Kick-off: shielded toolless keystone jack, Cat6A

Installers who wire 10 Gb/s links in offices and data rooms need a shielded eight-contact RJ45 socket that they can fit on the cable without a termination tool. We plan for 1,000,000 a year.

Panel: earthed sheet up to 1.6 mm thick with keystone ports 14.9 x 17.0 mm, latching edges 19.2 to 19.4 mm apart. The face that shows is the keystone size, 14.5 x 16.0 mm. Twenty-four ports sit in a row, so the jack may be at most 18.5 mm wide. It may be 25 mm high and 42 mm long from the face, and weigh 28 g. It must come out to the rear by finger without disturbing its neighbours.

Plug: IEC 60603-7, contacts at 1.02 mm pitch. A latched plug must withstand a 50 N pull.

Cable: four shielded pairs, 6 to 8 mm over the folded-back braid, leaving straight to the rear. Solid conductors are 0.5 to 0.65 mm (24 to 22 AWG), up to 1.5 mm over the insulation.

Termination: wire cutters only. Closing the jack on all eight wires must take no more than 120 N of hand squeeze. It must be possible to reopen it, with a screwdriver at most, and wire it again.

Electrical: Cat6A to 500 MHz. PoE+, up to 57 V and 0.3 A a contact, continuously. The screen must be continuous from cable braid to plug shell and panel.

Environment: dry indoor racks, -10 to 60 °C, no sealing. Any plastic must be UL 94 V-0.

We are a connector maker. Our dies cannot punch a slot narrower than 0.8 of the strip's thickness, and the assembly line has no screwdriving station.

# The design

**Eight wires, one squeeze**

The hardest demand is closing on eight wires by hand. I allow 20 N to push one insulated wire into a slotted blade, so the set asks 8 x 20 = 160 N. A thumb pushing straight on a cap would have to supply all of it, and the limit is 120 N. I need leverage. A single lever hinged on one side would push one edge of the cap first and tip it. So I use two wings, one above and one below, hinged near the middle of the jack. Cams inside them push a loose wire cap forward from both sides.

The cap moves 2.4 mm over the last 26 degrees of closing. Fingers on the grip marks, a rib on the upper wing and a groove in the lower, are 25.3 - 16.3 = 9.0 mm behind the pivot, so each wing travels 9.0 x 0.454 = 4.1 mm there. Together that is 8.2 mm for 2.4 mm of cap, or 3.4 to 1 before friction. Friction at the cams takes about half. I estimate a gain of 1.6 to 2.0, so the squeeze there is 160/1.6 = 100 N at worst. The cams draw the wings back with 40 N on each of the four pivot pins, and the squeeze can add up to 50 N across that. Together, 64 N on a 1.9 mm pin is 23 MPa in shear.

**Fitting the wires into the width**

Each wire needs a slot 1.5 mm wide and a wall beside it, so I set neighbouring wires 2.65 mm apart, with 4.2 mm across the middle. Eight in one row, even at 2.65 mm throughout, would put the outer wires 18.6 mm apart, already over the width limit. Two rows of four fit, and the cable comes in between them.

The blades are 2.6 mm wide. Set square to the wires they would stand 0.05 mm apart, so I turn them 45 degrees. The turn also narrows the slot as the wire sees it: 0.4 x cos 45 - 0.3 x sin 45 = 0.07 mm. The true slot, 0.4 mm, is narrower than the thinnest conductor however it lies. The blades are tinned phosphor bronze, 0.3 mm thick.

**From plug to wire at 500 MHz**

Plain stamped leads could join the plug contacts to the blades, but they leave little freedom to cancel the plug's crosstalk. A four-layer FR4 board can carry small capacitor plates. Laid flat behind the port, its 13.7 mm would go into the length and take the jack past 42 mm. Upright it costs 1.6 mm.

The plug contacts are hairpins of spring-hard phosphor bronze, 0.4 x 0.5 mm, gold plated on the beam. The hairpin packs a long spring into the short space over the plug. Contacts 1-2, 4-5 and 7-8 cross just behind the bend, which starts the compensation close to the plug. I estimate 1.7 N on a normal plug and 1.0 N on the lowest. The highest plug brings the stress to about 720 MPa, and 850 MPa at the inside of the bend. Spring-hard phosphor bronze yields at about 700 to 800 MPa, so the contacts may take a set. They need a stronger strip or a longer beam before release.

A carrier in glass-filled PBT holds the contacts, keeps the board off the metal and forms the roof of the port at both sides. Outside the board, the smallest section in the line is about 0.15 mm², at the press-in tail of the blade, so 0.3 A gives 2 A/mm².

**A closed shield**

A folded sheet shell would be lighter, but the pivots, panel hook, latch shoulders and cable saddles would need many folds, joints or extra pieces. Die-cast zinc gives me all of these but one saddle in the body and wings. The mass limit keeps the walls near 1 mm: the cheeks of the wings are about 0.8 mm near the seam, less a rebate in the lower one, and the roofs 1.1 mm, or 0.7 mm at the liners and 0.8 mm at the groove. All castings are nickel plated for contact.

Two sprung bronze strips in the port walls touch the plug's shell. At the rear, one fixed saddle would suit only one cable. I put a fixed saddle on the lower wing and a sprung one in the upper. The gap between their crowns runs from 5.5 to 8.5 mm. Film liners cover the metal opposite the cut wire ends.

**Holding the panel and the plug**

The jack goes in from behind. A fixed zinc hook catches in front of the sheet at the lower edge of the port, and a plastic latch snaps in front of it at the upper one. The hook and latch stand 8.3 mm behind the jack's face and the side pads 10.0 mm, which leaves 1.7 mm for the sheet. The free latch stands 19.55 mm above the lower seat. The panel therefore keeps it bent by 0.15 to 0.35 mm, which presses the zinc on the earthed edge.

The plug's latch catches behind two metal shoulders, each 1.12 x 0.85 mm. At 50 N they see 50/1.9 = 26 MPa. The pull then goes through the side pads, which overlap a centred port by 0.85 mm a side.

**Making it**

At a million a year every piece earns its own tool. The body's die parts sideways, so the pivot pins lie along the pull. One slide cores the port and another the room behind. The wings part at the seam, with slides for the pivot holes. Most outer faces have 0.5 degree of draft and most cored faces 1 degree.

Face, carrier, blade housing and cap are injection moulded in V-0 grades: PC-ABS, PBT-GF30, and PC for the last two. The housing also carries the panel latch, and needs no slides. Contacts, blades and shield springs are stamped. The blade's press-in tail has an eye 0.24 mm wide, exactly 0.8 of its strip. The clamp's spring is coiled from stainless wire. There are no catalogue parts and no screws.

**Order of assembly**

The shield springs slide into the body and the face snaps on in front of them. The plug contacts are pressed into the carrier, the board goes over their tails, and they are soldered on its bare rear side. This insert slides in from behind, where its rails lie under the face's snap prongs and stop them from letting go. The housing snaps in next, and the blades are pressed through it into the board.

The liners are stuck into the wings. The spring and clamp go into the upper wing, where the forked tips of the clamp's posts are spread to keep it in. The lower wing snaps on, then the upper. The cap is packed loose for the installer.

**Check against the brief**

- Size: met. 37.9 mm long (limit 42), 16.6 mm wide (18.5), and about 22.2 mm high over the panel latch (25).
- Mass: met, 24 g of the 28 g allowed.
- Panel and face: met by the sizes above, and by a face of 14.5 x 16.0 mm in the 14.9 x 17.0 mm port. The latch must sink 12.45 - 11.4 = 1.05 mm at the tightest port. Its finger force, about 7 N, is to be tested. With the latch pressed, the jack tilts off its hook and comes out to the rear within its own width.
- Plug: the port is 11.9 x 6.8 mm with contacts at 1.02 mm pitch, as the standard asks. Contact force is to be tested once the strip or beam is settled.
- Plug pull of 50 N: met by calculation, with 26 MPa at the shoulders and 50/(2 x 9.8 x 0.85) = 3 MPa at the pads. Die-cast zinc yields above 200 MPa.
- Cable of 6 to 8 mm: met. The cap's hole is 8.6 mm wide at its narrowest.
- Wires: to be tested at the thickest insulation. The slots in the housing narrow from 1.5 to 1.44 mm, so they squeeze it a little.
- Wire cutters only: met, since the wings are squeezed by hand.
- Closing under 120 N: to be tested. I expect 100 N for the wires with the fingers on the rib and the groove, and more if they press further forward: marks at the middle of the wings, 6.7 mm behind the pivots, would ask 100 x 9.0/6.7 = 134 N. So each wing has a single mark, further back. The lower one is a groove, because on a rib the jack would not lie flat on a table. Fingers that press more than 9.0 - 100 x 9.0/120 = 1.5 mm in front of the marks still pass the limit, so the instructions must show them in place. The lock's click should take about 55 N, but tolerances could move that from 30 to 90 N.
- Rewiring: met only in part. A screwdriver twisted under the lock arms opens the jack, but the blades take a small set. The next conductor must be the same size or thicker. Before the blades' die is made, the buyer must say whether that is enough. If not, the blades need springier legs, which have to be worked out and tested and may lengthen the jack.
- Cat6A: not proved. I estimate crosstalk between pairs 3-6 and 4-5 at the limit with the worst plugs, perhaps 0.4 dB short. The board's plates must be trimmed on measured samples before release.
- 0.3 A and 57 V: to be tested. The contacts and blades see only 2 A/mm², but the board's thin tracks will decide the temperature rise. The plug contacts clear the zinc by about 0.6 mm.
- Screen: continuous by layout; its resistance is to be tested.
- Temperature and flame: the plastics suit -10 to 60 °C, as the softest, PC-ABS, softens only near 100 °C. The four moulded pieces and the FR4 board are V-0. The liners are polyimide film, which is sold with a V-0 rating, since plain PET film would miss the flame target. It costs more, and it is still to be shown that the rating holds with the adhesive on. Contact force after ageing is to be tested.

The model still has the plug contacts that may take a set, and neither springier legs on the blades nor the board's copper.

Some weak spots stay open. The sprung saddle only makes contact with the braid; strain relief depends on a cable tie that the installer puts round both saddles. A pull of about 45 N that lifts the tied cable could open the lock. Wings forced past their stops begin to yield at about 14 N. A six-position phone plug can permanently bend contacts 1 and 8, so the instructions must forbid it. The buyer has yet to say whether the tie, these forces and that ban are enough. If not, the clamp needs a lock, the wings' catches a steeper hook and their stops more metal, and contacts 1 and 8 a longer spring.

design.py (build123d, millimetres) builds the pieces and their assembly, and ends with product, the parts list, where each made piece names the folder of its shop programs. Its other words: bodies: what moves as one, the first standing still; joins: how the copies of a body hold; joints: a tree, each at 0 in the pose drawn; after: joints that move first; holds_by: the pair that keeps a setting, or hand, or load; lifted: off the floor for this move; stops: copies that meet at the end of a range; springs: their two ends; order: each copy with the way it comes from, and how far; show: about six seconds of the product at work; set: formed after fitting; comes_out: pulls right out; limbs: a latch, tab or flap that bends as part of its piece; yearly: how many are made in a year; spec: the ratings, loads, sizes and flows of such a product; turn: leaves its place by turning; tools: tool points with their payload; tolerances: datums, sizes and fits that matter, by piece. Part 1 of 2:

FILE: design.py
"""Shielded Cat6A toolless keystone jack. In the pieces, x runs from the face to the cable, and z = 0 is the seam between the wings."""
from math import copysign, cos, radians, sin

from build123d import *


DRAFT, CORE_DRAFT = 0.5, 1.0  # the second inside the castings
GAP, TIGHT = 0.05, 0.08  # between pieces that are fitted together, and of a press fit
SIDES = (1, -1)
CUT = Mode.SUBTRACT

# Nose and panel catches: keystone, face 14.5 x 16, latching edges 19.2 apart
NOSE_W, NOSE_Z, NOSE_R = 14.5, (-7.8, 8.2), 0.5
FACE_T, BODY_END = 1.3, 16.0
PANEL_X = (8.3, 10.0)  # from the catches to the side pads, for panels to 1.6
HOOK_W, HOOK_L, HOOK_H = 8.0, 2.2, 1.3  # fixed hook underneath
FLARE_LOW, FLARE_HIGH = ((11.9, -7.8), (15.2, -9.8)), ((13.8, 8.2), (15.1, 9.6))
PAD_Z, PAD_END, PAD_NOSE = 5.7, 13.6, ((13.6, 3.7), (15.4, 2.4))
SLOT_X, SLOT_H = (12.7, 14.2), 4.6
WINDOW_X, WINDOW_Z = (2.1, 4.4), (-2.0, 0.0)
LABEL_W, LABEL_Z, LABEL_DEPTH = 12.6, (4.0, 7.0), 0.2
TOP_TAB_W, TOP_TAB_END, TAB_T = 9.2, 4.7, 1.1
SIDE_TAB_Z, SIDE_TAB_END = (3.1, 4.7), 3.5
PRONG_Y, PRONG_Z, PRONG_END, BARB = (4.6, 5.85), (5.35, 6.4), 9.55, 0.65  # snap prongs of the face
PEG_Y, PEG_Z, PEG_D, PEG_END = 5.2, -6.1, 1.5, 3.5  # hold the face's lower corners

# Plug port: RJ45 jack, IEC 60603-7
PORT_W, PORT_Z = 11.9, (-4.3, 2.5)
LATCH_WAY_W, LATCH_WAY_Z = 6.3, -5.9
NOTCH_W, NOTCH_Z = 4.06, -6.75  # leaves a wall that fills under the notch
SHOULDER_X, PLUG_STOP = (0.9, 2.4), 8.5
PITCH = 1.02
CONTACT_Y = [(3.5 - n) * PITCH for n in range(8)]  # contacts 1 to 8
LEDGE_TOP, FLOOR_Z = -3.2, -7.1
LOFT_X, LOFT_Z = 2.1, (2.25, 6.65)  # room for the contacts
ROOM_W, ROOM_Z = 12.8, (-7.2, 7.35)  # room for the board

# Shield springs, shut in dovetail grooves of the port's walls by the face; the plug presses each finger in by 0.25
SHIELD_T, SHIELD_R, SHIELD_Y, SHIELD_Z = 0.12, 0.25, 6.6, -1.0
SHIELD_X, SHIELD_LEG_W, FINGERS_W, FINGER_GAP = (2.0, 8.4), 3.5, 2.7, 0.5
SHIELD_RUN = [6.65, 175, 3.2, 14, 3.1]  # straights, and the bends between them
LANCE_ROOT, LANCE_W, LANCE_RUN, LANCE_GAP = 7.0, 1.4, [2.7, -12, 1.9], 0.2  # snaps into the window

# Plug contacts
CONTACT_T, CONTACT_W, HAIRPIN_W, TAIL_W, SHOULDER_W = 0.4, 0.5, 0.6, 0.4, 0.8
CONTACT_TIP, BEAM_ANGLE, BEAM_L = (9.05, 0.8), 23.5, 5.6  # a plug presses with 1.7 N, the lowest and shortest with 1.0
CROSS_X, CROSS_STEP = (5.2, 6.6), 1.15  # 1-2, 4-5 and 7-8 cross over just behind the hairpins, against the plug's crosstalk
CONTACTS = {"High": (4.0, 1.15, 16, -CROSS_STEP), "Low": (2.0, 0.8, 27, CROSS_STEP),  # in this order from contact 1 on:
            "Middle": (3.0, 0.95, 21, 0)}  # height of the tail, bend radius, slope of the back, side step

# Contact carrier and circuit board
PLATE_X, PLATE_Z = 10.8, (-6.6, 7.05)  # only its front and ribs touch the zinc, over 1.4 from any pad as IEC 60603-7 asks
RIB_R, RIB_TOP = 0.5, 7.25  # two ribs under the body's roof keep a plug from lifting the carrier
COMB_X, COMB_Z, COMB_SLOT, COMB_RAMP = 8.55, (-0.5, 0.62, 1.7), 0.6, 0.3
RAIL_Y, RAIL_TOP, LEG_Y = (4.5, 6.15), 5.15, (4.5, 5.85)
BOARD_X, BOARD_W, BOARD_H, DRILL, TAIL_OUT = (12.0, 13.6), 11.4, 13.7, 0.7, 0.5
TAIL_END = BOARD_X[1] + TAIL_OUT

# Insulation displacement contacts for 22 to 24 AWG: wire number, y, row, slant
IDC_Y, IDC_Z = (2.1, 4.75), 5.35
IDCS = [(1, IDC_Y[1], 1, -45), (2, IDC_Y[0], 1, -45), (3, -IDC_Y[0], -1, -45), (4, IDC_Y[0], -1, 45),
        (5, IDC_Y[1], -1, 45), (6, -IDC_Y[1], -1, -45), (7, -IDC_Y[0], 1, -45), (8, -IDC_Y[1], 1, -45)]
WIRE_Y = [s * y for y in IDC_Y for s in SIDES]
IDC_T, IDC_W, IDC_TIP = 0.3, 2.6, 25.2
IDC_SLOT, IDC_SLOT_X = 0.4, (19.6, 23.7)  # IEC 60352-4: narrower than the thinnest conductor, however it lies
NECK_W, NECK_END, NEEDLE_W, NEEDLE_EYE = 1.2, 18.0, 0.72, 0.24  # press-in tail, IEC 60352-5
BULGE_W, BULGE_L = 0.8, 0.5  # the legs beside the eye stand out, and the board's hole squeezes them

# IDC block with the panel latch
BLOCK_W, BASE_X, BLOCK_TOP = 14.2, (18.6, 19.8), 8.4
TOWER_Z, TOWER_END = (3.4, 7.3), 25.5
WIRE_SLOT_W, WIRE_SLOT_X, ANVIL_W, ANVIL_END, ANVIL_TOP = 1.5, 22.0, 1.2, 21.6, 8.2  # for cores of up to 1.5 over the insulation
LEAD_IN, CHART_SIZE, CHART_DEPTH = 0.3, (12.0, 5.0), 0.1
KEY_W, KEY_X, KEY_Z = 0.7, 22.8, -5.2  # narrow enough to leave walls that fill
ARM_T, ARM_H, ARM_BARB, ARM_SLIT, SKIRT_H, TROUGH_R = 1.0, 4.5, 0.5, 0.4, 10.8, 0.8
POCKET_Y, POCKET_Z, POCKET_END = (0.9, 5.95), (4.2, 6.5), 20.4  # round the IDCs
LATCH_W, LATCH_TIP, LATCH_TOP, LATCH_TOOTH, LATCH_T = 10.0, (5.6, 10.6), 11.75, 0.7, 1.25  # the panel holds it 0.35 down
LATCH_KNEE, LATCH_EYE_W, LATCH_EYE_X = (17.3, 10.75), 4.4, 11.0

# Wire cap
CAP_W, CAP_H, CAP_X, CAP_R = 14.0, 17.0, (20.6, 27.0), 1.6
CAP_RIB_Z, CAP_RIB_X, CAP_SLOT_W, CAP_THROAT, CAP_SLOT_END = 2.2, 21.4, 1.55, 1.1, 23.5
STUFFER_W, STUFFER_L, STUFFER_PITCH = 1.1, 1.3, 3.6
CAP_PAD_Y, CAP_PAD_W, CAP_PAD_Z, CAP_PAD_H, CAP_HOLLOW = 5.4, 2.0, 5.0, 0.25, 0.4
CABLE_D, CABLE_RISE = 8.7, 0.6  # the hole is this much taller than wide
COLLAR_D, COLLAR_TOP, COLLAR_END, COLLAR_BLEND = 10.9, -0.5, 29.7, 1.2

# Wings
WING_W, WING_H, CHEEK_Y, ROOF_T = 16.6, 9.8, 7.5, 1.1
PIVOT_X, PIVOT_Z, PIN_D, PIN_END, PIN_BEVEL, PIVOT_HOLE = 16.3, 7.5, 1.9, 7.95, 20, 2.0
PIVOT_SNAP = 0.2  # a groove inside each cheek leads to the hole, so that it springs only this far over its pin
PINCH, PINCH_R = 0.045, 1.7  # round the holes the cheeks press on the body, and earth the wings
APRON_R = 1.8  # closes the shield under the lower hinge
EAR_Y = 5.5  # inner face of the ears that carry the pins
CHEEK_FOOT, CHEEK_TOP = (14.05, 3.9), (14.3, 8.7)  # the front edge leans for the die's shut-off
CHEEK_NOTCH = ((16.2, 0), (16.0, 2.5), CHEEK_FOOT)
SEAM_END, WING_END, SEAM_DROP = 30.1, 32.2, 2.2
LIP_X, LIP_T, LIP_H, LIP_LEAN = 17.5, 0.25, 0.35, 22  # the wings overlap at the seam, which centres them and closes the shield
ROOF_X = 19.5
TONGUE_X, TONGUE_W = (17.9, 22.5), 13.4  # opening stop of the lower wing; the slits beside it let the cheeks spring
STOP_X, STOP_Y, STOP_Z = (18.0, 20.4), (5.45, 6.7), (7.45, 8.2, 9.3)  # opening stops of the upper wing
# The cams push the cap with about twice the squeeze all along its stroke, and their flats clamp it home
CAM_X, CAM_Z, CAM_R, CAM_NOSE, CAM_TIP, CAM_GAP = CAP_X[1] + CAP_PAD_H - GAP, 6.5, 12.0, (28.3, 1.6), 1.2, 5.0
RECESS_X, RECESS_W, RECESS_DEPTH = (20.4, 24.0), 12.2, 0.4  # over the cut wires
LINER_T, LINER_GAP, LINER_R = 0.125, 0.1, 0.3
GRIP_X, GRIP_L, GRIP_W, GRIP_H = 25.3, 8.4, 0.7, 0.3  # 2 mm further forward the squeeze would pass 120 N
GROOVE_W = 2.0  # the lower wing's grip is sunk, so that the jack lies flat
WELL_X, WELL_Y, WELL_FLOOR = (28.1, 29.5), (2.3, 4.6), 6.5
NICHE_X, NICHE_Y, NICHE_FLOOR = 28.0, (5.3, 7.5), 5.8
BACK_X, BACK_CHAMFER = (32.5, 34.0), 2.5
LOCK_X, LOCK_Y, LOCK_END, LOCK_RAMP = (32.3, 33.65), 4.7, -7.5, 0.7  # the ramp lets the lower wing shut last
EYE_Y, EYE_Z = (5.6, 7.0), (-6.3, -4.8)
# The eyes pass the teeth before the seam shuts, while the lower wing swings up by about 1 degree against the cap's collar
TOOTH_H, TOOTH_CREST, TOOTH_HOOK, TOOTH_PLAY = 0.6, (33.0, 5.6), 0.2, 0.3  # the catches hook by this slope
CAP_LIFT = 0.1  # the shut lower wing lifts the cap by its play
UPPER_OPEN, LOWER_OPEN = 74, 60

# Cable saddles, for cables of 6 to 8.5; the clamp rests about 1 lower, so that it presses on the thinnest
SADDLE_W, SADDLE_T, FLANGE_X = 7.6, 1.2, (37.0, 37.9)
FIXED_SADDLE, CLAMP_SADDLE = (3.5, 2.7, 9.0, 0.7), (2.0, 1.25, 5.0, 2.1)  # crown, edges, radius, height of the flange
CLAMP_LIFT, CLAMP_DROP = 3.0, 2.3  # the clamp's travel, and how much lower it slides in
GUIDE_X, GUIDE_Y, GUIDE_TOP = (30.3, 32.3), (3.2, 4.45), 4.6
POST_X, POST_Y, POST_NOTCH, SPREAD = (28.25, 29.35), (2.8, 3.8), 0.4, 0.4  # their forked tips are spread in the wells
SPRING_X, SPRING_D, SPRING_WIRE, SPRING_Z = 29.8, 3.4, 0.4, (2.65, 9.1)


def across(size):
    return -size / 2, size / 2


def grown(span, by):
    return span[0] - by, span[1] + by


def side(s, span):
    """A span on the plus side (s = 1) or mirrored (s = -1)."""
    return s * span[0], s * span[1]


def leaned(solid, origin, way, angle):
    walls = [f for f in solid.faces() if abs(f.normal_at().dot(way)) < 0.5]
    return solid.draft(walls, Plane(origin, z_dir=way), angle)


def drafted(part, depth, mode=Mode.ADD, angle=DRAFT):
    """Extrudes the part's last sketch, with draft."""
    plane = part.pending_face_planes[0]
    solids = extrude(amount=depth, mode=Mode.PRIVATE).solids()
    add([leaned(s, plane.origin, plane.z_dir * copysign(1, depth), angle) for s in solids], mode=mode)


def block(x, y, z, draft="", mode=Mode.ADD, angle=DRAFT):
    """A boss or pocket between limits. With draft it narrows from the first to the second limit of that axis."""
    spans = (x, y, z)
    solid = Solid.make_box(*(abs(b - a) for a, b in spans), Plane([min(s) for s in spans]))
    if draft:
        way = Vector([(b - a) * (name == draft) for name, (a, b) in zip("xyz", spans)]).normalized()
        solid = leaned(solid, [s[0] for s in spans], way, angle)
    add(solid, mode=mode)


def frame(u, v, r=0, mode=Mode.ADD):
    """A sketched rectangle between limits."""
    with Locations((sum(u) / 2, sum(v) / 2)):
        size = abs(u[1] - u[0]), abs(v[1] - v[0])
        RectangleRounded(*size, r, mode=mode) if r else Rectangle(*size, mode=mode)


def strip(start, heading, run, t, r):
    """The edge view of a bent strip, from its straights and the bends between them."""
    at, way = Vector(start), Vector(heading)
    with BuildSketch(mode=Mode.PRIVATE) as edge_view:
        with BuildLine():
            for n, step in enumerate(run):
                if step:
                    line = JernArc(at, way, r + t / 2, step) if n % 2 else Line(at, at + way * step)
                    at, way = line @ 1, line % 1
        trace(line_width=t)
    return edge_view.sketch


def port_core():
    """What is hollow in the body from the front: the plug's port, the shield springs' dovetails, the seats of the face."""
    with BuildPart(mode=Mode.PRIVATE) as core:
        block((FACE_T, PLUG_STOP), across(PORT_W + 0.2), grown(PORT_Z, 0.1), "x", angle=CORE_DRAFT)
        block((FACE_T, SHOULDER_X[1]), across(LATCH_WAY_W), (LATCH_WAY_Z, 0))
        block((FACE_T, SHOULDER_X[1]), across(NOTCH_W), (NOTCH_Z, 0))
        block((FACE_T, TOP_TAB_END), across(TOP_TAB_W), (NOSE_Z[1] - TAB_T, NOSE_Z[1] + 1), "x")
        with BuildSketch(Plane.YZ.offset(FACE_T)):
            with Locations((PEG_Y, PEG_Z), (-PEG_Y, PEG_Z)):
                Circle((PEG_D - TIGHT) / 2)
        extrude(amount=PEG_END + 0.2 - FACE_T)
        for s in SIDES:
            block((FACE_T, LOFT_X), side(s, grown(PRONG_Y, GAP)), (PRONG_Z[0] - BARB, PRONG_Z[1] + GAP / 2))
            with BuildSketch(Plane.YZ.offset(FACE_T)):
                with Locations((s * (SHIELD_Y + GAP), SHIELD_Z)):
                    Trapezoid(SHIELD_LEG_W + 0.5, 1.0, 55, rotation=90 * s, align=(Align.CENTER, Align.MIN))
            drafted(core, PLUG_STOP - FACE_T)
    return core.part


def insert_core():
    """What is hollow in the body from behind."""
    rooms = [(PLATE_X, across(ROOM_W), ROOM_Z), (SLOT_X[0], across(NOSE_W + 0.25), across(SLOT_H + 0.1)),
             (PLUG_STOP, across(PORT_W + 0.3), (LEDGE_TOP - 0.1, LOFT_Z[1])),
             (LOFT_X, across(ROOM_W), LOFT_Z), (SHOULDER_X[1], across(LATCH_WAY_W + 0.5), (FLOOR_Z, 0)),
             *[(PLUG_STOP, side(s, (PRONG_Y[0] - 0.25, ROOM_W / 2)), (PRONG_Z[0], ROOM_Z[1])) for s in SIDES]]  # steps for the face's barbs
    with BuildPart(mode=Mode.PRIVATE) as core:
        for x, y, z in rooms:
            block((BODY_END, x), y, z, "x", angle=CORE_DRAFT)
        block((BODY_END, FLARE_HIGH[0][0]), across(LATCH_W + 0.4), (BLOCK_TOP + 0.6, WING_H + 1))
    return core.part


def make_body():
    half = NOSE_W / 2
    with BuildPart() as body:
        with BuildSketch(Plane.XZ):
            Polygon((0, NOSE_Z[0]), *FLARE_LOW, (BODY_END + 1, FLARE_LOW[1][1]), (BODY_END + 1, FLARE_HIGH[1][1]),
                    *FLARE_HIGH[::-1], (0, NOSE_Z[1]), align=None)
        drafted(body, -half)
        fillet(body.faces().sort_by(Axis.Y)[-1].edges(), NOSE_R)
        block((FACE_T, BODY_END), (0, half + 1), across(30), mode=Mode.INTERSECT)
        opened = Pos(PIVOT_X, 0, -PIVOT_Z) * Rot(0, LOWER_OPEN, 0) * Pos(TONGUE_X[0] - PIVOT_X, 0, 0) * Rot(0, 0, DRAFT)
        split(bisect_by=Plane(opened * Plane.YZ.location), keep=Keep.BOTTOM)  # the open lower wing's tongue lands flat here
        with BuildSketch(Plane.XZ):  # panel hook
            Polygon((PANEL_X[0] - HOOK_L, NOSE_Z[0] + 0.1), (PANEL_X[0] - 0.6, NOSE_Z[0] - HOOK_H),
                    (PANEL_X[0], NOSE_Z[0] - HOOK_H), (PANEL_X[0], NOSE_Z[0] + 0.1), align=None)
        drafted(body, -HOOK_W / 2)
        with BuildSketch(Plane.XZ.offset(-half)) as pad:  # panel stop
            Polygon((PANEL_X[1], 0), (PAD_NOSE[1][0], 0), *PAD_NOSE[::-1], (PAD_END, PAD_Z), (PANEL_X[1] + 1.3, PAD_Z),
                    (PANEL_X[1], PAD_Z - 0.8), align=None)
            fillet(pad.vertices().group_by(Axis.Y)[-1].sort_by(Axis.X)[-1], 0.5)
            mirror(about=Plane.XZ)
        extrude(amount=half - WING_W / 2)
        with BuildSketch(Plane.XZ.offset(-half)):  # ears under the upper pivots
            frame((PIVOT_X - 1.7, PIVOT_X + 1.5), (PIVOT_Z - 1.9, PIVOT_Z + 1.5), 1.45)
        extrude(amount=half - EAR_Y)
        with BuildSketch(Plane.XZ):  # apron between the lower pivots
            with Locations((PIVOT_X, -PIVOT_Z)):
                Circle(APRON_R)
        drafted(body, -half)
        block((BODY_END, BASE_X[0]), across(ROOM_W), ROOM_Z, mode=CUT)
        with BuildPart():  # pivot pins, bevelled to lead the wings on
            with BuildSketch(Plane.XZ.offset(-half)):
                with Locations((PIVOT_X, PIVOT_Z)):
                    Circle(PIN_D / 2)
            extrude(amount=half - PIN_END)
            split(bisect_by=Plane((0, PIN_END, PIVOT_Z), z_dir=Vector(0, 1, 0).rotate(Axis.X, PIN_BEVEL)), keep=Keep.BOTTOM)
            mirror(about=Plane.XY)
        block(SLOT_X, (half, WING_W / 2), across(SLOT_H), mode=CUT)
        block(WINDOW_X, (PORT_W / 2, half), WINDOW_Z, mode=CUT)
        block((FACE_T, SIDE_TAB_END), (half - TAB_T - GAP, half), SIDE_TAB_Z, mode=CUT)
        block((SHOULDER_X[0], FACE_T), (NOTCH_W / 2, LATCH_WAY_W / 2), (NOTCH_Z, LATCH_WAY_Z))  # the plug's latch catches here
        mirror(about=Plane.XZ)
        add([port_core(), insert_core()], mode=CUT)
    return body.part


def make_face_plate():
    half, fit = NOSE_W / 2, GAP / 2
    with BuildPart() as face:
        with BuildSketch(Plane.YZ):
            frame(across(NOSE_W), NOSE_Z, NOSE_R + 0.1)
        extrude(amount=FACE_T)
        fillet(face.faces().sort_by(Axis.X)[0].edges(), 0.3)
        with BuildSketch(Plane.YZ):
            frame(across(PORT_W), PORT_Z)
            frame(across(LATCH_WAY_W), (LATCH_WAY_Z, 0))
            frame(across(NOTCH_W), (NOTCH_Z, 0))
        extrude(amount=FACE_T, mode=CUT)
        block((0, LABEL_DEPTH), across(LABEL_W), LABEL_Z, mode=CUT)
        block((SHOULDER_X[0] - GAP, FACE_T), across(LATCH_WAY_W + 2 * GAP), (NOTCH_Z, LATCH_WAY_Z), mode=CUT)
        block((FACE_T, TOP_TAB_END - fit), across(TOP_TAB_W - GAP), (NOSE_Z[1] - TAB_T + fit, NOSE_Z[1]), "x")
        with BuildPart() as pegs:
            with BuildSketch(Plane.YZ.offset(FACE_T)):
                with Locations((PEG_Y, PEG_Z), (-PEG_Y, PEG_Z)):
                    Circle(PEG_D / 2)
            extrude(amount=PEG_END - FACE_T)
            chamfer(pegs.edges().group_by(Axis.X)[-1], 0.2)
        for s in SIDES:
            block((FACE_T, SIDE_TAB_END - fit), side(s, (half - TAB_T, half)), grown(SIDE_TAB_Z, -fit))
            block((FACE_T, PRONG_END), side(s, PRONG_Y), PRONG_Z, "x")
            with BuildSketch(Plane.XZ.offset(-s * sum(PRONG_Y) / 2)):  # barb
                Polygon((PLUG_STOP + fit, PRONG_Z[1] - 0.2), (PRONG_END, PRONG_Z[1] - 0.2), (PRONG_END, PRONG_Z[1] - 0.1),
                        (PLUG_STOP + 0.4, PRONG_Z[1] + BARB), (PLUG_STOP + fit, PRONG_Z[1] + BARB), align=None)
            extrude(amount=0.52, both=True)
    return face.part


def make_shield_spring():
    """Lies along x with its back on y = 0; the fingers stand toward -y."""
    def bent(x, run, width, mode=Mode.ADD):
        extrude(strip((x, -SHIELD_T / 2), (-1, 0), run, SHIELD_T, SHIELD_R), width / 2, both=True, mode=mode)

    with BuildPart() as spring:
        bent(SHIELD_X[1], SHIELD_RUN, FINGERS_W)
        bent(SHIELD_X[1], SHIELD_RUN, FINGER_GAP, CUT)
        block(SHIELD_X, (-SHIELD_T, 0), across(SHIELD_LEG_W))
        block((LANCE_ROOT - sum(LANCE_RUN[::2]) - LANCE_GAP, LANCE_ROOT), (-SHIELD_T, 0), across(LANCE_W + 2 * LANCE_GAP), mode=CUT)
        bent(LANCE_ROOT, LANCE_RUN, LANCE_W)
    return spring.part

def contact_run(kind):
    """From the solder tail: forward through the carrier, up the back, round the hairpin and down to the tip."""
    tail_z, r, slope, _ = CONTACTS[kind]
    bend, beam, rise = r + CONTACT_T / 2, radians(BEAM_ANGLE), radians(slope)
    hairpin_x = CONTACT_TIP[0] - BEAM_L * cos(beam) + bend * sin(beam)
    hairpin_z = CONTACT_TIP[1] + BEAM_L * sin(beam) + bend * cos(beam)
    back = (hairpin_z - tail_z + bend * (2 * cos(rise) - 1)) / sin(rise)
    return [TAIL_END - hairpin_x - 2 * bend * sin(rise) - back * cos(rise), -slope, back, 180 - BEAM_ANGLE + slope, BEAM_L]

def contact_plan(kind):
    """From above, tail to hairpin: x, the middle and the width. The shoulder seats on the carrier's plate."""
    tail = [(TAIL_END, TAIL_W / 2), (TAIL_END - 0.3, TAIL_W), (BOARD_X[0], TAIL_W), (BOARD_X[0] - 0.2, CONTACT_W), (PLATE_X, CONTACT_W),
            (PLATE_X, SHOULDER_W), (PLATE_X - 0.4, SHOULDER_W), (PLATE_X - 0.7, CONTACT_W), (CROSS_X[1], CONTACT_W)]
    return [(x, CONTACTS[kind][3], width) for x, width in tail] + [(CROSS_X[0], 0, HAIRPIN_W)]


def make_contact(kind):
    tail_z, r, *_ = CONTACTS[kind]
    plan = contact_plan(kind) + [(0, 0, HAIRPIN_W)]
    with BuildPart() as contact:
        with BuildSketch(Plane.XZ):
            add(strip((TAIL_END, tail_z), (-1, 0), contact_run(kind)[:-1], CONTACT_T, r))
        extrude(amount=2 * PITCH, both=True)
        with BuildSketch():
            Polygon(*[(x, y + s * width / 2) for s in SIDES for x, y, width in plan[::s]], align=None)
        extrude(amount=LOFT_Z[1], mode=Mode.INTERSECT)
        with BuildSketch(Plane.XZ):  # the beam that the plug lifts
            add(strip(CONTACT_TIP, Vector(-1, 0).rotate(Axis.Z, -BEAM_ANGLE), [BEAM_L], CONTACT_T, r))
        extrude(amount=CONTACT_W / 2, both=True)
    return contact.part


def board_holes():
    """Where the tails of the plug contacts 1 to 8 stand, and those of the IDCs 1 to 8."""
    return ([(y + step, z) for y, (z, _, _, step) in zip(CONTACT_Y, 3 * list(CONTACTS.values()))],
            [(y, row * IDC_Z) for _, y, row, _ in IDCS])


def make_contact_carrier():
    """A plate that keeps the board off the zinc. The contacts are pressed in from the front, and their tips ride up on the comb."""
    tails, needles = board_holes()
    with BuildPart() as carrier:
        block((PLATE_X, COMB_X), across(2 * RAIL_Y[0] + 0.16), COMB_Z[::2])
        with BuildSketch(Plane.XZ, mode=Mode.PRIVATE) as slot:
            Polygon((COMB_X, COMB_Z[1] - COMB_RAMP), (COMB_X + COMB_RAMP, COMB_Z[1]), (PLATE_X, COMB_Z[1]),
                    (PLATE_X, COMB_Z[2]), (COMB_X, COMB_Z[2]), align=None)
        with Locations(*[(0, y, 0) for y in CONTACT_Y]):
            add(extrude(slot.sketch, COMB_SLOT / 2, both=True, mode=Mode.PRIVATE), mode=CUT)
        block((PLATE_X, BOARD_X[0]), across(2 * LEG_Y[1]), PLATE_Z)
        with BuildSketch(Plane.YZ.offset(PLATE_X)):  # ribs, midway between the IDCs' pads
            with Locations(*[(s * sum(IDC_Y) / 2, RIB_TOP - RIB_R) for s in SIDES]):
                Circle(RIB_R)
        extrude(amount=BOARD_X[0] - PLATE_X)
        for s in SIDES:
            block((PLATE_X, LOFT_X + 0.2), side(s, RAIL_Y), (PORT_Z[1], RAIL_TOP), "x")
            block((PLATE_X, COMB_X), side(s, LEG_Y), (LEDGE_TOP + GAP, PORT_Z[1] + 1), "x")
        with BuildSketch(Plane.YZ.offset(PLATE_X)):
            with Locations(*tails):
                Rectangle(CONTACT_W - TIGHT, CONTACT_T - TIGHT / 2)
        extrude(amount=BOARD_X[0] - PLATE_X, mode=CUT)
        with BuildSketch(Plane.YZ.offset(BOARD_X[0])):
            with Locations(*needles):
                Circle(DRILL / 2 + 0.1)
        extrude(amount=-TAIL_OUT - 0.1, mode=CUT)
    return carrier.part


def make_board():
    with BuildPart() as board:
        with BuildSketch():
            RectangleRounded(BOARD_W, BOARD_H, 0.5)
            with Locations(*sum(board_holes(), [])):
                Circle(DRILL / 2, mode=CUT)
        extrude(amount=BOARD_X[1] - BOARD_X[0])
    return board.part


def idc_outline():
    """One half, from the tail to the foot of the slot."""
    bulge = [(sum(BOARD_X) / 2 + x, BULGE_W / 2) for x in across(BULGE_L)]
    return [(BOARD_X[0] - TAIL_OUT, 0.12), (BOARD_X[0] + 0.1, NEEDLE_W / 2), *bulge, (BOARD_X[1], NEEDLE_W / 2), (BOARD_X[1], NECK_W / 2),
            (NECK_END, NECK_W / 2), (NECK_END + 0.7, IDC_W / 2), (IDC_TIP - 0.5, IDC_W / 2), (IDC_TIP, IDC_W / 2 - 0.2),
            (IDC_TIP, IDC_W / 2 - 0.45), (IDC_SLOT_X[1], IDC_SLOT / 2), (IDC_SLOT_X[0], IDC_SLOT / 2)]


def make_idc():
    with BuildPart() as idc:
        with BuildSketch() as blank:
            Polygon(*idc_outline(), *[(x, -y) for x, y in idc_outline()[::-1]], align=None)
            fillet(blank.vertices().filter_by_position(Axis.X, IDC_SLOT_X[0], IDC_SLOT_X[0]), IDC_SLOT / 2 - 0.01)
            with Locations((sum(BOARD_X) / 2, 0)):
                SlotOverall(BOARD_X[1] - BOARD_X[0] - NEEDLE_EYE, NEEDLE_EYE, mode=CUT)
        extrude(amount=IDC_T / 2, both=True)
    return idc.part


def latch_profile():
    """The panel latch from the side: its root, the arm, the tooth and its ramp."""
    crook = (BODY_END + 0.25, LATCH_KNEE[1] - LATCH_T)
    tooth = LATCH_TOP + LATCH_TOOTH
    with BuildSketch(Plane.XZ, mode=Mode.PRIVATE) as latch:
        Polygon(LATCH_TIP, crook, (crook[0] + 0.5, BLOCK_TOP), (BASE_X[0], BLOCK_TOP), LATCH_KNEE, (PANEL_X[0], LATCH_TOP),
                (PANEL_X[0], tooth), (PANEL_X[0] - 0.3, tooth), (LATCH_TIP[0], LATCH_TIP[1] + 0.7), align=None)
        fillet(latch.vertices().sort_by_distance(LATCH_KNEE)[0], 1.4)
        fillet(latch.vertices().sort_by_distance(crook)[0], 0.5)
        fillet(latch.vertices().group_by(Axis.X)[0], 0.35)
    return latch.sketch


def make_idc_block():
    half, inside, arm, catch = BLOCK_W / 2, ROOM_W / 2 - 0.12, NOSE_W / 2, SLOT_X[1] - GAP
    with BuildPart() as idc_block:
        extrude(latch_profile(), LATCH_W / 2, both=True)
        block((BASE_X[0], 0), across(LATCH_W), (0, 20), "x", Mode.INTERSECT)
        with BuildSketch(Plane.XY.offset(BLOCK_TOP)) as eye:
            with Locations((BASE_X[0], 0)):
                Trapezoid(LATCH_EYE_W, BASE_X[0] - LATCH_EYE_X, 90 - 2 * DRAFT, rotation=90, align=(Align.CENTER, Align.MIN))
            fillet(eye.vertices().group_by(Axis.X)[0], LATCH_EYE_W / 2 - 0.2)
        extrude(amount=5, mode=CUT)
        for s in SIDES:
            with BuildPart() as row:  # a row of towers
                block((BASE_X[0], TOWER_END), across(BLOCK_W), side(s, TOWER_Z), "x")
                fillet(row.edges().group_by(Axis.X)[1] + row.edges().group_by(Axis.X)[2], 0.3)
            for y in WIRE_Y:
                block((TOWER_END, WIRE_SLOT_X), grown((y, y), WIRE_SLOT_W / 2), side(s, (0, BLOCK_TOP)), "x", CUT)
                block((TOWER_END, TOWER_END - LEAD_IN), grown((y, y), WIRE_SLOT_W / 2 + LEAD_IN), side(s, (0, BLOCK_TOP)), "x", CUT, 45)
                block((BASE_X[0], ANVIL_END), grown((y, y), ANVIL_W / 2), side(s, (POCKET_Z[1], ANVIL_TOP)), "x")
        block((BASE_X[0], BASE_X[1] + TROUGH_R), across(BLOCK_W), across(2 * TOWER_Z[0] + 1), "x")
        with BuildSketch(Plane.XZ):  # the trough between the rows
            frame((BASE_X[1], TOWER_END), across(2 * TOWER_Z[0]), TROUGH_R)
        extrude(amount=half, both=True, mode=CUT)
        with BuildSketch(Plane.YZ.offset(BASE_X[1])):  # field for the wiring chart
            RectangleRounded(*CHART_SIZE, 0.5)
        extrude(amount=-CHART_DEPTH, mode=CUT)
        block((TOWER_END, KEY_X), across(KEY_W), (KEY_Z, 0), "x", CUT)
        with BuildPart():  # snap arms
            with BuildSketch():
                Polygon((BASE_X[1], arm - GAP), (catch, arm), (catch, arm + ARM_BARB), (catch - 0.4, arm + ARM_BARB),
                        (SLOT_X[0] + GAP, arm - GAP), (SLOT_X[0] + GAP, arm - ARM_T), (BASE_X[1], arm - ARM_T - 0.1), align=None)
                mirror(about=Plane.XZ)
            extrude(amount=SLOT_H, both=True)
            block((BASE_X[1], 0), across(WING_W), across(ARM_H), "x", Mode.INTERSECT)
        block((BASE_X[0], BODY_END), across(LATCH_W + 0.4), (POCKET_Z[1], BLOCK_TOP))
        for s, room in zip(SIDES, ROOM_Z[::-1]):
            block((BASE_X[0], TAIL_END + 0.5), across(2 * inside), side(s, (POCKET_Z[0] - 1.15, POCKET_Z[0])), "x")  # guides in the body
            block((BASE_X[0], BOARD_X[1] + GAP), across(1.2), (s * (POCKET_Z[0] - 0.5), room - s * 0.02), "x")  # posts behind the board
            block((BOARD_X[1], TAIL_END + 0.5), across(2), side(s, (0, IDC_Z - 0.4)), mode=CUT)  # clear of the solder tails
            for t in SIDES:
                block((BASE_X[0], BODY_END), side(t, (half - 1, half)), side(s, (ARM_H / 2 + ARM_SLIT, SKIRT_H / 2)))
                block((BASE_X[0], POCKET_END), side(t, POCKET_Y), side(s, POCKET_Z), "x", CUT)
        with BuildSketch(Plane.YZ.offset(TOWER_END)):  # a slit for each IDC
            for _, y, row, slant in IDCS:
                with Locations((y, row * IDC_Z)):
                    Rectangle(IDC_W + 0.2, IDC_T + 0.25, rotation=slant)
        drafted(idc_block, POCKET_END - TOWER_END, CUT)
    return idc_block.part


def make_wire_cap():
    front, back = CAP_X
    bend = back - CAP_HOLLOW - CAP_R  # where the rounding of the back begins
    room = grown(TOWER_Z, CAP_LIFT)

    def shell(to, width, y=0):
        with BuildSketch(Plane.XZ.offset(-y), mode=Mode.PRIVATE) as profile:
            frame((bend - 2 * CAP_R, to), across(CAP_H), CAP_R)
            split(bisect_by=Plane.YZ.offset(bend))
        return extrude(profile.sketch, width / 2, both=True, mode=Mode.PRIVATE)

    with BuildPart() as cap:
        with BuildSketch(Plane.YZ.offset(bend)):  # four pads for the wings' cams
            with GridLocations(2 * CAP_PAD_Y, 2 * CAP_PAD_Z + CAP_H / 2, 2, 2):
                SlotOverall(CAP_H / 2, CAP_PAD_W, rotation=90)
        extrude(amount=3)
        add(shell(back + CAP_PAD_H, CAP_W), mode=Mode.INTERSECT)
        add(shell(back, CAP_W))
        block((bend, back), across(2 * CAP_PAD_Y - CAP_PAD_W), (0, CAP_H), mode=CUT)
        add(shell(back - CAP_HOLLOW, CAP_W))
        block((bend, front), across(CAP_W), across(CAP_H), "x")
        with BuildPart() as collar:
            with BuildSketch(Plane.YZ.offset(back)):
                Circle(COLLAR_D / 2)
                frame(across(COLLAR_D), (COLLAR_TOP, COLLAR_D), mode=CUT)
            drafted(collar, COLLAR_END - back)
            fillet(collar.edges().filter_by(Axis.Y).sort_by(Axis.X)[-1], 1.0)
        with BuildSketch(Plane.XZ):  # the collar's ends blend into the back
            with Locations((back, COLLAR_TOP - GAP)):
                Rectangle(COLLAR_BLEND, COLLAR_BLEND - 0.3, align=Align.MIN)
                with Locations((COLLAR_BLEND, COLLAR_BLEND)):
                    Circle(COLLAR_BLEND, mode=CUT)
        extrude(amount=COLLAR_D / 2 - 2 * GAP, both=True)
        block((front, TOWER_END), across(2 * CAP_W), across(2 * CAP_RIB_Z), "x", CUT)
        block((front, CAP_RIB_X), across(2 * CAP_W), across(2 * TOWER_Z[0]), mode=CUT)
        for s in SIDES:
            block((front, TOWER_END), across(2 * CAP_W), side(s, room), "x", CUT)
        with BuildSketch() as slots:  # for the wires
            with Locations(*[(front, y) for y in WIRE_Y]):
                Trapezoid(CAP_SLOT_W, CAP_SLOT_END - front, 90 - DRAFT, rotation=-90, align=(Align.CENTER, Align.MIN))
            fillet(slots.vertices().group_by(Axis.X)[-1], CAP_SLOT_W / 2 - 0.1)
        extrude(amount=TOWER_Z[1], both=True, mode=CUT)
        with BuildSketch(Plane.XY.offset(TOWER_Z[1])):  # keyholes that keep the wires in the loose cap
            seat = CAP_SLOT_END - CAP_SLOT_W / 2
            mouth = [(front, CAP_SLOT_W / 2 + GAP), (ANVIL_END + 0.1, CAP_SLOT_W / 2), (WIRE_SLOT_X, CAP_THROAT / 2), (seat, CAP_THROAT / 2)]
            with Locations(*[(0, y) for y in WIRE_Y]):
                Polygon(*[(x, -y) for x, y in mouth], *mouth[::-1], align=None)
                with Locations((seat, 0)):
                    Circle(CAP_SLOT_W / 2)
        keyholes = extrude(amount=2, mode=Mode.PRIVATE)
        add([keyholes, keyholes.mirror(Plane.XY)], mode=CUT)
        with BuildPart() as stuffers:  # on both sides of each IDC, and the key
            with BuildSketch(Plane.YZ.offset(TOWER_END)):
                with Locations(*[(y, s * IDC_Z) for y in WIRE_Y for s in SIDES]):
                    with GridLocations(0, STUFFER_PITCH, 1, 2):
                        Rectangle(STUFFER_W, STUFFER_L)
                frame(across(KEY_W - 0.15), (KEY_Z + 0.3, -room[0] + 0.3))
            drafted(stuffers, CAP_SLOT_END + 0.1 - TOWER_END)
            chamfer(stuffers.edges().filter_by(Axis.Z).group_by(Axis.X)[0], 0.2)
        with BuildSketch(Plane.YZ.offset(COLLAR_END)):  # a thick cable lies higher on the fixed saddle
            with Locations((0, CABLE_RISE / 2)):
                SlotCenterToCenter(CABLE_RISE, CABLE_D, rotation=90)
        drafted(cap, TOWER_END - COLLAR_END, CUT)
    return cap.part


def saddle_section(saddle, rise, lift=0.0, wider=0.0):
    """Sketches the outside of a saddle above the cable, rise above its bore."""
    crown, _, radius, _ = saddle
    with Locations((0, crown - radius + lift)):
        Circle(radius + rise)
    Polygon(*[(s * (SADDLE_W / 2 + wider + lean), z) for s, lean, z in ((1, 0.03, 0), (1, -0.07, 9), (-1, -0.07, 9), (-1, 0.03, 0))],
            align=None, mode=Mode.INTERSECT)


def saddle_bore(saddle, start):
    """The hollow side of a saddle, from start to its end."""
    crown, edge, radius, _ = saddle
    with BuildPart(mode=Mode.PRIVATE) as bore:
        with BuildSketch(Plane.YZ.offset(start)):
            with Locations((0, crown - radius)):
                Circle(radius)
            frame(across(CABLE_D), (0, crown), mode=Mode.INTERSECT)
            frame(across(CABLE_D), (0, edge))
        extrude(amount=FLANGE_X[1] - start)
    return bore.part


def make_saddle(saddle, start):
    """A saddle above the cable from start to the flange that keeps a cable tie on."""
    with BuildPart(mode=Mode.PRIVATE) as shell:
        for x, rise in ((start, SADDLE_T), (FLANGE_X[0], SADDLE_T + saddle[3])):
            with BuildSketch(Plane.YZ.offset(x)):
                saddle_section(saddle, rise)
            extrude(amount=FLANGE_X[1] - x)
        add(saddle_bore(saddle, start), mode=CUT)
    return shell.part


def pivot_hole(start):
    """From y = start outward. The cams draw the wing back, so that the front of the hole bears on the pin."""
    with BuildPart(mode=Mode.PRIVATE) as hole:
        with BuildSketch(Plane.XZ.offset(-start)):
            with Locations((PIVOT_X + (PIVOT_HOLE - PIN_D) / 2, PIVOT_Z)):
                Circle(PIVOT_HOLE / 2)
        extrude(amount=-copysign(2 * WING_W, start))
    return hole.part


def wing_shell(outline):
    """A wing above the seam: two cheeks with pivot holes, the roof, and the cam that drives the cap."""
    roof, far = WING_H - ROOF_T, FLANGE_X[1]
    with BuildPart(mode=Mode.PRIVATE) as wing:
        for depth in (WING_H, -WING_H):
            block((0, far), across(WING_W), (0, depth), "z")
        with BuildSketch(Plane.XZ):
            Polygon(*CHEEK_NOTCH, *outline, (SEAM_END, 0), align=None)
        extrude(amount=WING_W, both=True, mode=Mode.INTERSECT)
        fillet([e for e in wing.edges() if abs(e.center().Y) > CHEEK_Y and e.center().Z > roof + 0.1], 0.25)
        with BuildPart(mode=CUT):
            block((0, far), across(2 * CHEEK_Y), (0, WING_H), "z", angle=CORE_DRAFT)
            with BuildSketch(Plane.XZ) as cam:
                with BuildLine():
                    Polyline(CAM_NOSE, (SEAM_END, 0), (far, 0), (far, WING_H), (ROOF_X, WING_H), (ROOF_X, roof), (CAM_X, roof), (CAM_X, CAM_Z))
                    RadiusArc((CAM_X, CAM_Z), CAM_NOSE, CAM_R)
                make_face()
                fillet([cam.vertices().sort_by_distance(corner)[0] for corner in ((CAM_X, CAM_Z), CAM_NOSE)], 1.0)
            extrude(amount=WING_W, both=True, mode=CUT)
            for s in SIDES:
                block((0, PIVOT_X + PINCH_R), side(s, (NOSE_W / 2 - PINCH, WING_W)), (PIVOT_Z - PINCH_R, WING_H), mode=CUT)
            block(grown((PIVOT_X, PIVOT_X + GAP), PIVOT_HOLE / 2 + 0.1), across(2 * (PIN_END - PIVOT_SNAP + GAP)), (0, PIVOT_Z), "z")
        block(RECESS_X, across(RECESS_W), (roof, roof + RECESS_DEPTH), mode=CUT)
        add([pivot_hole(s * EAR_Y) for s in SIDES], mode=CUT)
    return wing.part


def make_liner():
    """Self-adhesive film between a wing's roof and the cut ends of the wires."""
    with BuildPart() as liner:
        with BuildSketch():
            frame(grown(RECESS_X, -LINER_GAP), across(RECESS_W - 2 * LINER_GAP), LINER_R)
        extrude(amount=LINER_T)
    return liner.part


UPPER_OUTLINE = [CHEEK_TOP, (15.2, WING_H), (30.9, WING_H), (WING_END - 0.15, 8.7), (WING_END - 0.1, 4.2),
                 (LOCK_X[1], 0), (LOCK_X[1] - 0.1, LOCK_END), (LOCK_X[0] + LOCK_RAMP, LOCK_END), (LOCK_X[0] + GAP, LOCK_END + LOCK_RAMP),
                 (LOCK_X[0], -SEAM_DROP)]
LOWER_OUTLINE = [CHEEK_TOP, (15.9, WING_H), (SEAM_END, WING_H), (WING_END - GAP, 7.8), (WING_END, SEAM_DROP)]


def eye(s):
    """The window in a lock arm; its lower face hooks behind the tooth."""
    with BuildPart(mode=Mode.PRIVATE) as window:
        with BuildSketch(Plane.XZ.offset(-s * sum(EYE_Y) / 2)):
            Polygon((LOCK_X[0], EYE_Z[0]), (BACK_X[1], EYE_Z[0] - TOOTH_HOOK * (BACK_X[1] - LOCK_X[0])),
                    (BACK_X[1], EYE_Z[1]), (LOCK_X[0], EYE_Z[1]), align=None)
        extrude(amount=(EYE_Y[1] - EYE_Y[0]) / 2, both=True)
    return window.part

def make_upper_wing():
    with BuildPart() as wing:
        add(wing_shell(UPPER_OUTLINE))
        with BuildPart() as back:  # houses the clamp
            block((WELL_X[1], BACK_X[1]), across(2 * NICHE_Y[0]), (0, WING_H), "z")
            chamfer(back.edges().filter_by(Axis.Y).group_by(Axis.Z)[-1].sort_by(Axis.X)[-1], BACK_CHAMFER)
            block((0, SEAM_END + 1), across(WING_W), (0, GUIDE_TOP), mode=CUT)
        with BuildPart(mode=CUT) as niches:
            with BuildSketch(Plane.XY.offset(WING_H)) as plan:
                frame((NICHE_X, 40), NICHE_Y)
                fillet(plan.vertices().sort_by_distance((0, 0))[0], 1.2)
                mirror(about=Plane.XZ)
            drafted(niches, NICHE_FLOOR - WING_H)
            split(bisect_by=Plane((NICHE_X + 1, 0, NICHE_FLOOR), z_dir=(1, 0, 1)))  # leaves a wall behind the cam
        block((CAM_X, 40), across(2 * LOCK_Y + 0.3), (LOCK_END, 0), "z", CUT, CORE_DRAFT)
        with BuildSketch(Plane.YZ.offset(CAM_X)):  # way for the cable
            Circle(LOCK_Y)
        extrude(amount=BACK_X[0] - CAM_X, mode=CUT)
        with BuildSketch(Plane.YZ.offset(CAM_X)):  # way for the clamp
            saddle_section(CLAMP_SADDLE, SADDLE_T + 0.1, CLAMP_LIFT, 0.15)
        extrude(amount=BACK_X[1] - CAM_X, mode=CUT)
        block((GUIDE_X[0], BACK_X[1]), across(2 * GUIDE_Y[1] + 0.3), (0, GUIDE_TOP - CLAMP_DROP + 0.1), mode=CUT)
        with BuildSketch():  # spring seat
            with Locations((SPRING_X, 0)):
                Circle(SPRING_D / 2 + 0.25)
        drafted(wing, SPRING_Z[1], CUT, CORE_DRAFT)
        block((RECESS_X[1], CAM_X), across(2), (CAP_H / 2 + CAP_LIFT, WING_H - ROOF_T))  # rests on the cap if shut first
        with BuildPart():  # seam lips
            block((LIP_X, SEAM_END - 0.2), across(2 * (CHEEK_Y + LIP_T)), (0, -LIP_H), "z", angle=LIP_LEAN)
            block((LIP_X, SEAM_END), across(2 * CHEEK_Y), (0, -LIP_H), mode=CUT)
        for s in SIDES:
            block(grown(GUIDE_X, 0.2), side(s, grown(GUIDE_Y, 0.2)), (0, GUIDE_TOP + CLAMP_LIFT), "z", CUT, CORE_DRAFT)
            block(WELL_X, side(s, WELL_Y), (WING_H, WELL_FLOOR), "z", CUT)
            block(grown(POST_X, 0.1), side(s, grown(POST_Y, 0.1)), (GUIDE_TOP - 1, WELL_FLOOR), mode=CUT)
            block((LOCK_X[1] - 0.5, LOCK_X[1] + 0.1), side(s, (LOCK_Y + 0.2, NICHE_Y[0])), (0, EYE_Z[0]), "z")  # bead on the lock arm
            add(eye(s), mode=CUT)
            block((ROOF_X, STOP_X[1]), side(s, (STOP_Y[0], CHEEK_Y + 0.1)), STOP_Z[::2])
            with BuildSketch(Plane.XZ.offset(-s * sum(STOP_Y) / 2)):  # meets the body's back when the wing is open
                Polygon((STOP_X[0], STOP_Z[0]), (ROOF_X, STOP_Z[0]), (ROOF_X, STOP_Z[2]), (STOP_X[0], STOP_Z[1]), align=None)
            extrude(amount=(STOP_Y[1] - STOP_Y[0]) / 2, both=True)
        fillet(wing.edges().filter_by(Axis.X).group_by(Axis.Z)[0], 1.0)  # tips of the lock arms
        with BuildPart() as grip:
            with BuildSketch(Plane.XY.offset(WING_H)):
                with Locations((GRIP_X, 0)):
                    SlotOverall(GRIP_L, GRIP_W, rotation=90)
            extrude(amount=GRIP_H)
            fillet(grip.edges().group_by(Axis.Z)[-1], GRIP_H - GAP)
    return wing.part


def make_lower_wing():
    """Built above the seam like the upper wing, and turned over in the jack."""
    wall = WING_END - 1
    with BuildPart() as wing:
        add(wing_shell(LOWER_OUTLINE))
        block(grown((GRIP_X, GRIP_X), GROOVE_W / 2), across(GRIP_L), (WING_H, WING_H - GRIP_H), "z", CUT, 45)  # grip
        block((TONGUE_X[0], ROOF_X + 0.5), across(TONGUE_W), (WING_H - ROOF_T, WING_H))
        with BuildPart(mode=CUT):  # slits
            block((ROOF_X - 1, TONGUE_X[1]), across(2 * CHEEK_Y), (0, WING_H), "z", angle=CORE_DRAFT)
            block(TONGUE_X, across(TONGUE_W), (0, WING_H), mode=CUT)
        block((CAM_X, WING_END), across(2 * CHEEK_Y), (0, CAM_TIP), "z", CUT)
        block((PIVOT_X - 1, WING_END), across(2 * (CHEEK_Y + LIP_T + GAP)), (0, LIP_H + GAP), "z", CUT, LIP_LEAN)  # rebate for the seam lips
        block((CAM_X - 1, COLLAR_END), across(CAM_GAP), (0, WING_H - ROOF_T), "z", CUT)
        with BuildSketch(Plane.YZ.offset(CAM_X)):  # seat on the cap's collar, which springs the lock
            with Locations((0, -CAP_LIFT)):
                Circle(COLLAR_D / 2)
        extrude(amount=wall - CAM_X, mode=CUT)
        add(saddle_bore(FIXED_SADDLE, CAM_X), mode=CUT)
        add(make_saddle(FIXED_SADDLE, wall))
        for s in SIDES:  # lock teeth; the eye rides over the long back of each
            with BuildSketch(Plane.XZ.offset(-s * sum(EYE_Y) / 2)):
                catch = [(x, -EYE_Z[0] - TOOTH_PLAY + TOOTH_HOOK * (x - LOCK_X[0])) for x in (wall, WING_END + TOOTH_H)]
                Polygon(*catch, TOOTH_CREST, (WING_END - 0.1, -EYE_Z[1] + 0.2), (wall, -EYE_Z[1] + 0.2), align=None)
            extrude(amount=(EYE_Y[1] - EYE_Y[0]) / 2 - 0.25, both=True)
    return wing.part


def make_cable_clamp(spread=SPREAD):
    """spread=0 gives the casting, whose forks are still straight."""
    edge, half, root = CLAMP_SADDLE[1], (POST_Y[1] - POST_Y[0]) / 2, WELL_FLOOR - 0.1
    prong = [(half, root), (half + spread, root + SPREAD), (POST_NOTCH / 2 + spread, root + SPREAD)]
    with BuildPart() as clamp:
        add(make_saddle(CLAMP_SADDLE, NICHE_X))
        for s in SIDES:
            block(GUIDE_X, side(s, GUIDE_Y), (edge, GUIDE_TOP), "z")
            with BuildSketch(Plane.YZ.offset(POST_X[0])):
                with Locations((s * sum(POST_Y) / 2, 0)):
                    Polygon((half, edge + 0.5), *prong, (0, root), *[(-y, z) for y, z in prong[::-1]], (-half, edge + 0.5), align=None)
            extrude(amount=POST_X[1] - POST_X[0])
        block((NICHE_X, SPRING_X + SPRING_D / 2 + 0.2), across(2 * POST_Y[0] - 0.2), (SPRING_Z[0], GUIDE_TOP), mode=CUT)  # spring seat
        with Locations((SPRING_X, 0, SPRING_Z[0])):
            Cylinder(SPRING_D / 2 - SPRING_WIRE - 0.1, 0.8, align=(Align.CENTER, Align.CENTER, Align.MIN))
    return clamp.part


def make_clamp_spring():
    with BuildPart() as spring:
        with BuildSketch():
            Circle(SPRING_D / 2)
            Circle(SPRING_D / 2 - SPRING_WIRE, mode=CUT)
        extrude(amount=SPRING_Z[1] - SPRING_Z[0])
    return spring.part


if __name__ == "__main__":
    seam = Pos(0, 0, WING_H)
    shield_spring, idc, liner = make_shield_spring(), make_idc(), Pos(0, 0, WING_H - ROOF_T + RECESS_DEPTH - LINER_T) * make_liner()
    high, low, middle = (make_contact(kind) for kind in CONTACTS)
    assembly = Compound(children=[
        seam * make_body(),  # Body-1
        seam * make_face_plate(),  # Face-1
        *[seam * Pos(0, s * SHIELD_Y, SHIELD_Z) * Rot(90 - 90 * s, 0, 0) * shield_spring for s in SIDES],  # Shield spring
        seam * make_contact_carrier(),  # Contact carrier-1
        *[seam * Pos(0, y, 0) * high for y in CONTACT_Y[0::3]],  # High contact
        *[seam * Pos(0, y, 0) * low for y in CONTACT_Y[1::3]],  # Low contact
        *[seam * Pos(0, y, 0) * middle for y in CONTACT_Y[2::3]],  # Middle contact
        seam * Plane.YZ.offset(BOARD_X[0]).location * make_board(),  # Board-1
        *[seam * Pos(0, y, row * IDC_Z) * Rot(slant, 0, 0) * idc for _, y, row, slant in IDCS],  # IDC contact
        seam * make_idc_block(),  # IDC block-1
        seam * Pos(0, 0, CAP_LIFT) * make_wire_cap(),  # Wire cap-1
        seam * Rot(180, 0, 0) * make_lower_wing(),  # Lower wing-1
        seam * make_upper_wing(),  # Upper wing-1
        seam * make_cable_clamp(),  # Cable clamp-1
        seam * Pos(SPRING_X, 0, SPRING_Z[0]) * make_clamp_spring(),  # Clamp spring-1
        *[seam * Rot(turn, 0, 0) * liner for turn in (0, 180)],  # Liner
    ])

CONTACT_COPIES = [f"{kind} contact-{n // 3 + 1}" for n, kind in zip(range(8), 3 * list(CONTACTS))]
IDC_COPIES = [f"IDC contact-{n}" for n, *_ in IDCS]
SHIELDS = ["Shield spring-1", "Shield spring-2"]
CASTING = {"material": "zinc", "finish": "nickel"}
BRONZE = {"material": "phosphor bronze", "flexible": True}
OPEN = {"upper wing": UPPER_OPEN, "lower wing": LOWER_OPEN}
UPPER_PIVOT = {"at": [PIVOT_X, 0, WING_H + PIVOT_Z], "axis": [0, -1, 0]}
LATCH_PRESS, CAP_OFF, CAP_STROKE, CAM_START = 7, 20, 2.4, 26

product = {
    "name": "Shielded Cat6A toolless keystone jack",
    "yearly": 1000000,
    "pieces": {
        "Body": {"folder": "body", **CASTING},
        "Face": {"folder": "face", "material": "PC-ABS V0", "finish": "black plastic"},
        "Shield spring": {"folder": "shield_spring", **BRONZE, "finish": "nickel"},
        "Contact carrier": {"folder": "contact_carrier", "material": "PBT-GF30 V0", "finish": "black plastic"},
        **{f"{kind} contact": {"folder": f"{kind.lower()}_contact", **BRONZE, "finish": "gold"} for kind in CONTACTS},
        "Board": {"folder": "board", "material": "FR4", "finish": "green"},
        "IDC contact": {"folder": "idc_contact", "material": "phosphor bronze", "finish": "tin"},
        "IDC block": {"folder": "idc_block", "material": "PC V0", "finish": "white plastic"},
        "Wire cap": {"folder": "wire_cap", "material": "PC V0", "finish": "white plastic"},
        "Lower wing": {"folder": "lower_wing", **CASTING},
        "Upper wing": {"folder": "upper_wing", **CASTING},
        "Cable clamp": {"folder": "cable_clamp", **CASTING, "set": True},
        "Clamp spring": {"folder": "clamp_spring", "material": "stainless steel 304", "finish": "stainless steel"},
        "Liner": {"folder": "liner", "material": "polyimide V0", "finish": "clear"},
    },
    "bodies": {"jack": ["Body-1"], "upper": ["Upper wing-1", "Clamp spring-1", "Liner-1"], "lower": ["Lower wing-1", "Liner-2"],
               "clamp": ["Cable clamp-1"], "cap": ["Wire cap-1"]},
    "joins": [*[[c, "Body-1", "snap"] for c in ("Face-1", *SHIELDS, "IDC block-1", "Lower wing-1", "Upper wing-1")],
              *[[c, "Contact carrier-1", "press"] for c in CONTACT_COPIES], *[[c, "Board-1", "solder"] for c in CONTACT_COPIES],
              *[[c, "Board-1", "press"] for c in IDC_COPIES], ["Liner-1", "Upper wing-1", "glue"], ["Liner-2", "Lower wing-1", "glue"]],
    "limbs": [
        {"name": "panel latch", "of": "IDC block-1", "box": [[0, -LATCH_W, BLOCK_TOP + 0.5], [LATCH_KNEE[0], LATCH_W, 14]],
         "at": [LATCH_KNEE[0], 0, WING_H + LATCH_KNEE[1] - 1], "axis": [0, -1, 0],
         "range": [0, LATCH_PRESS]}],  # it bends along its whole length, under about 7 N
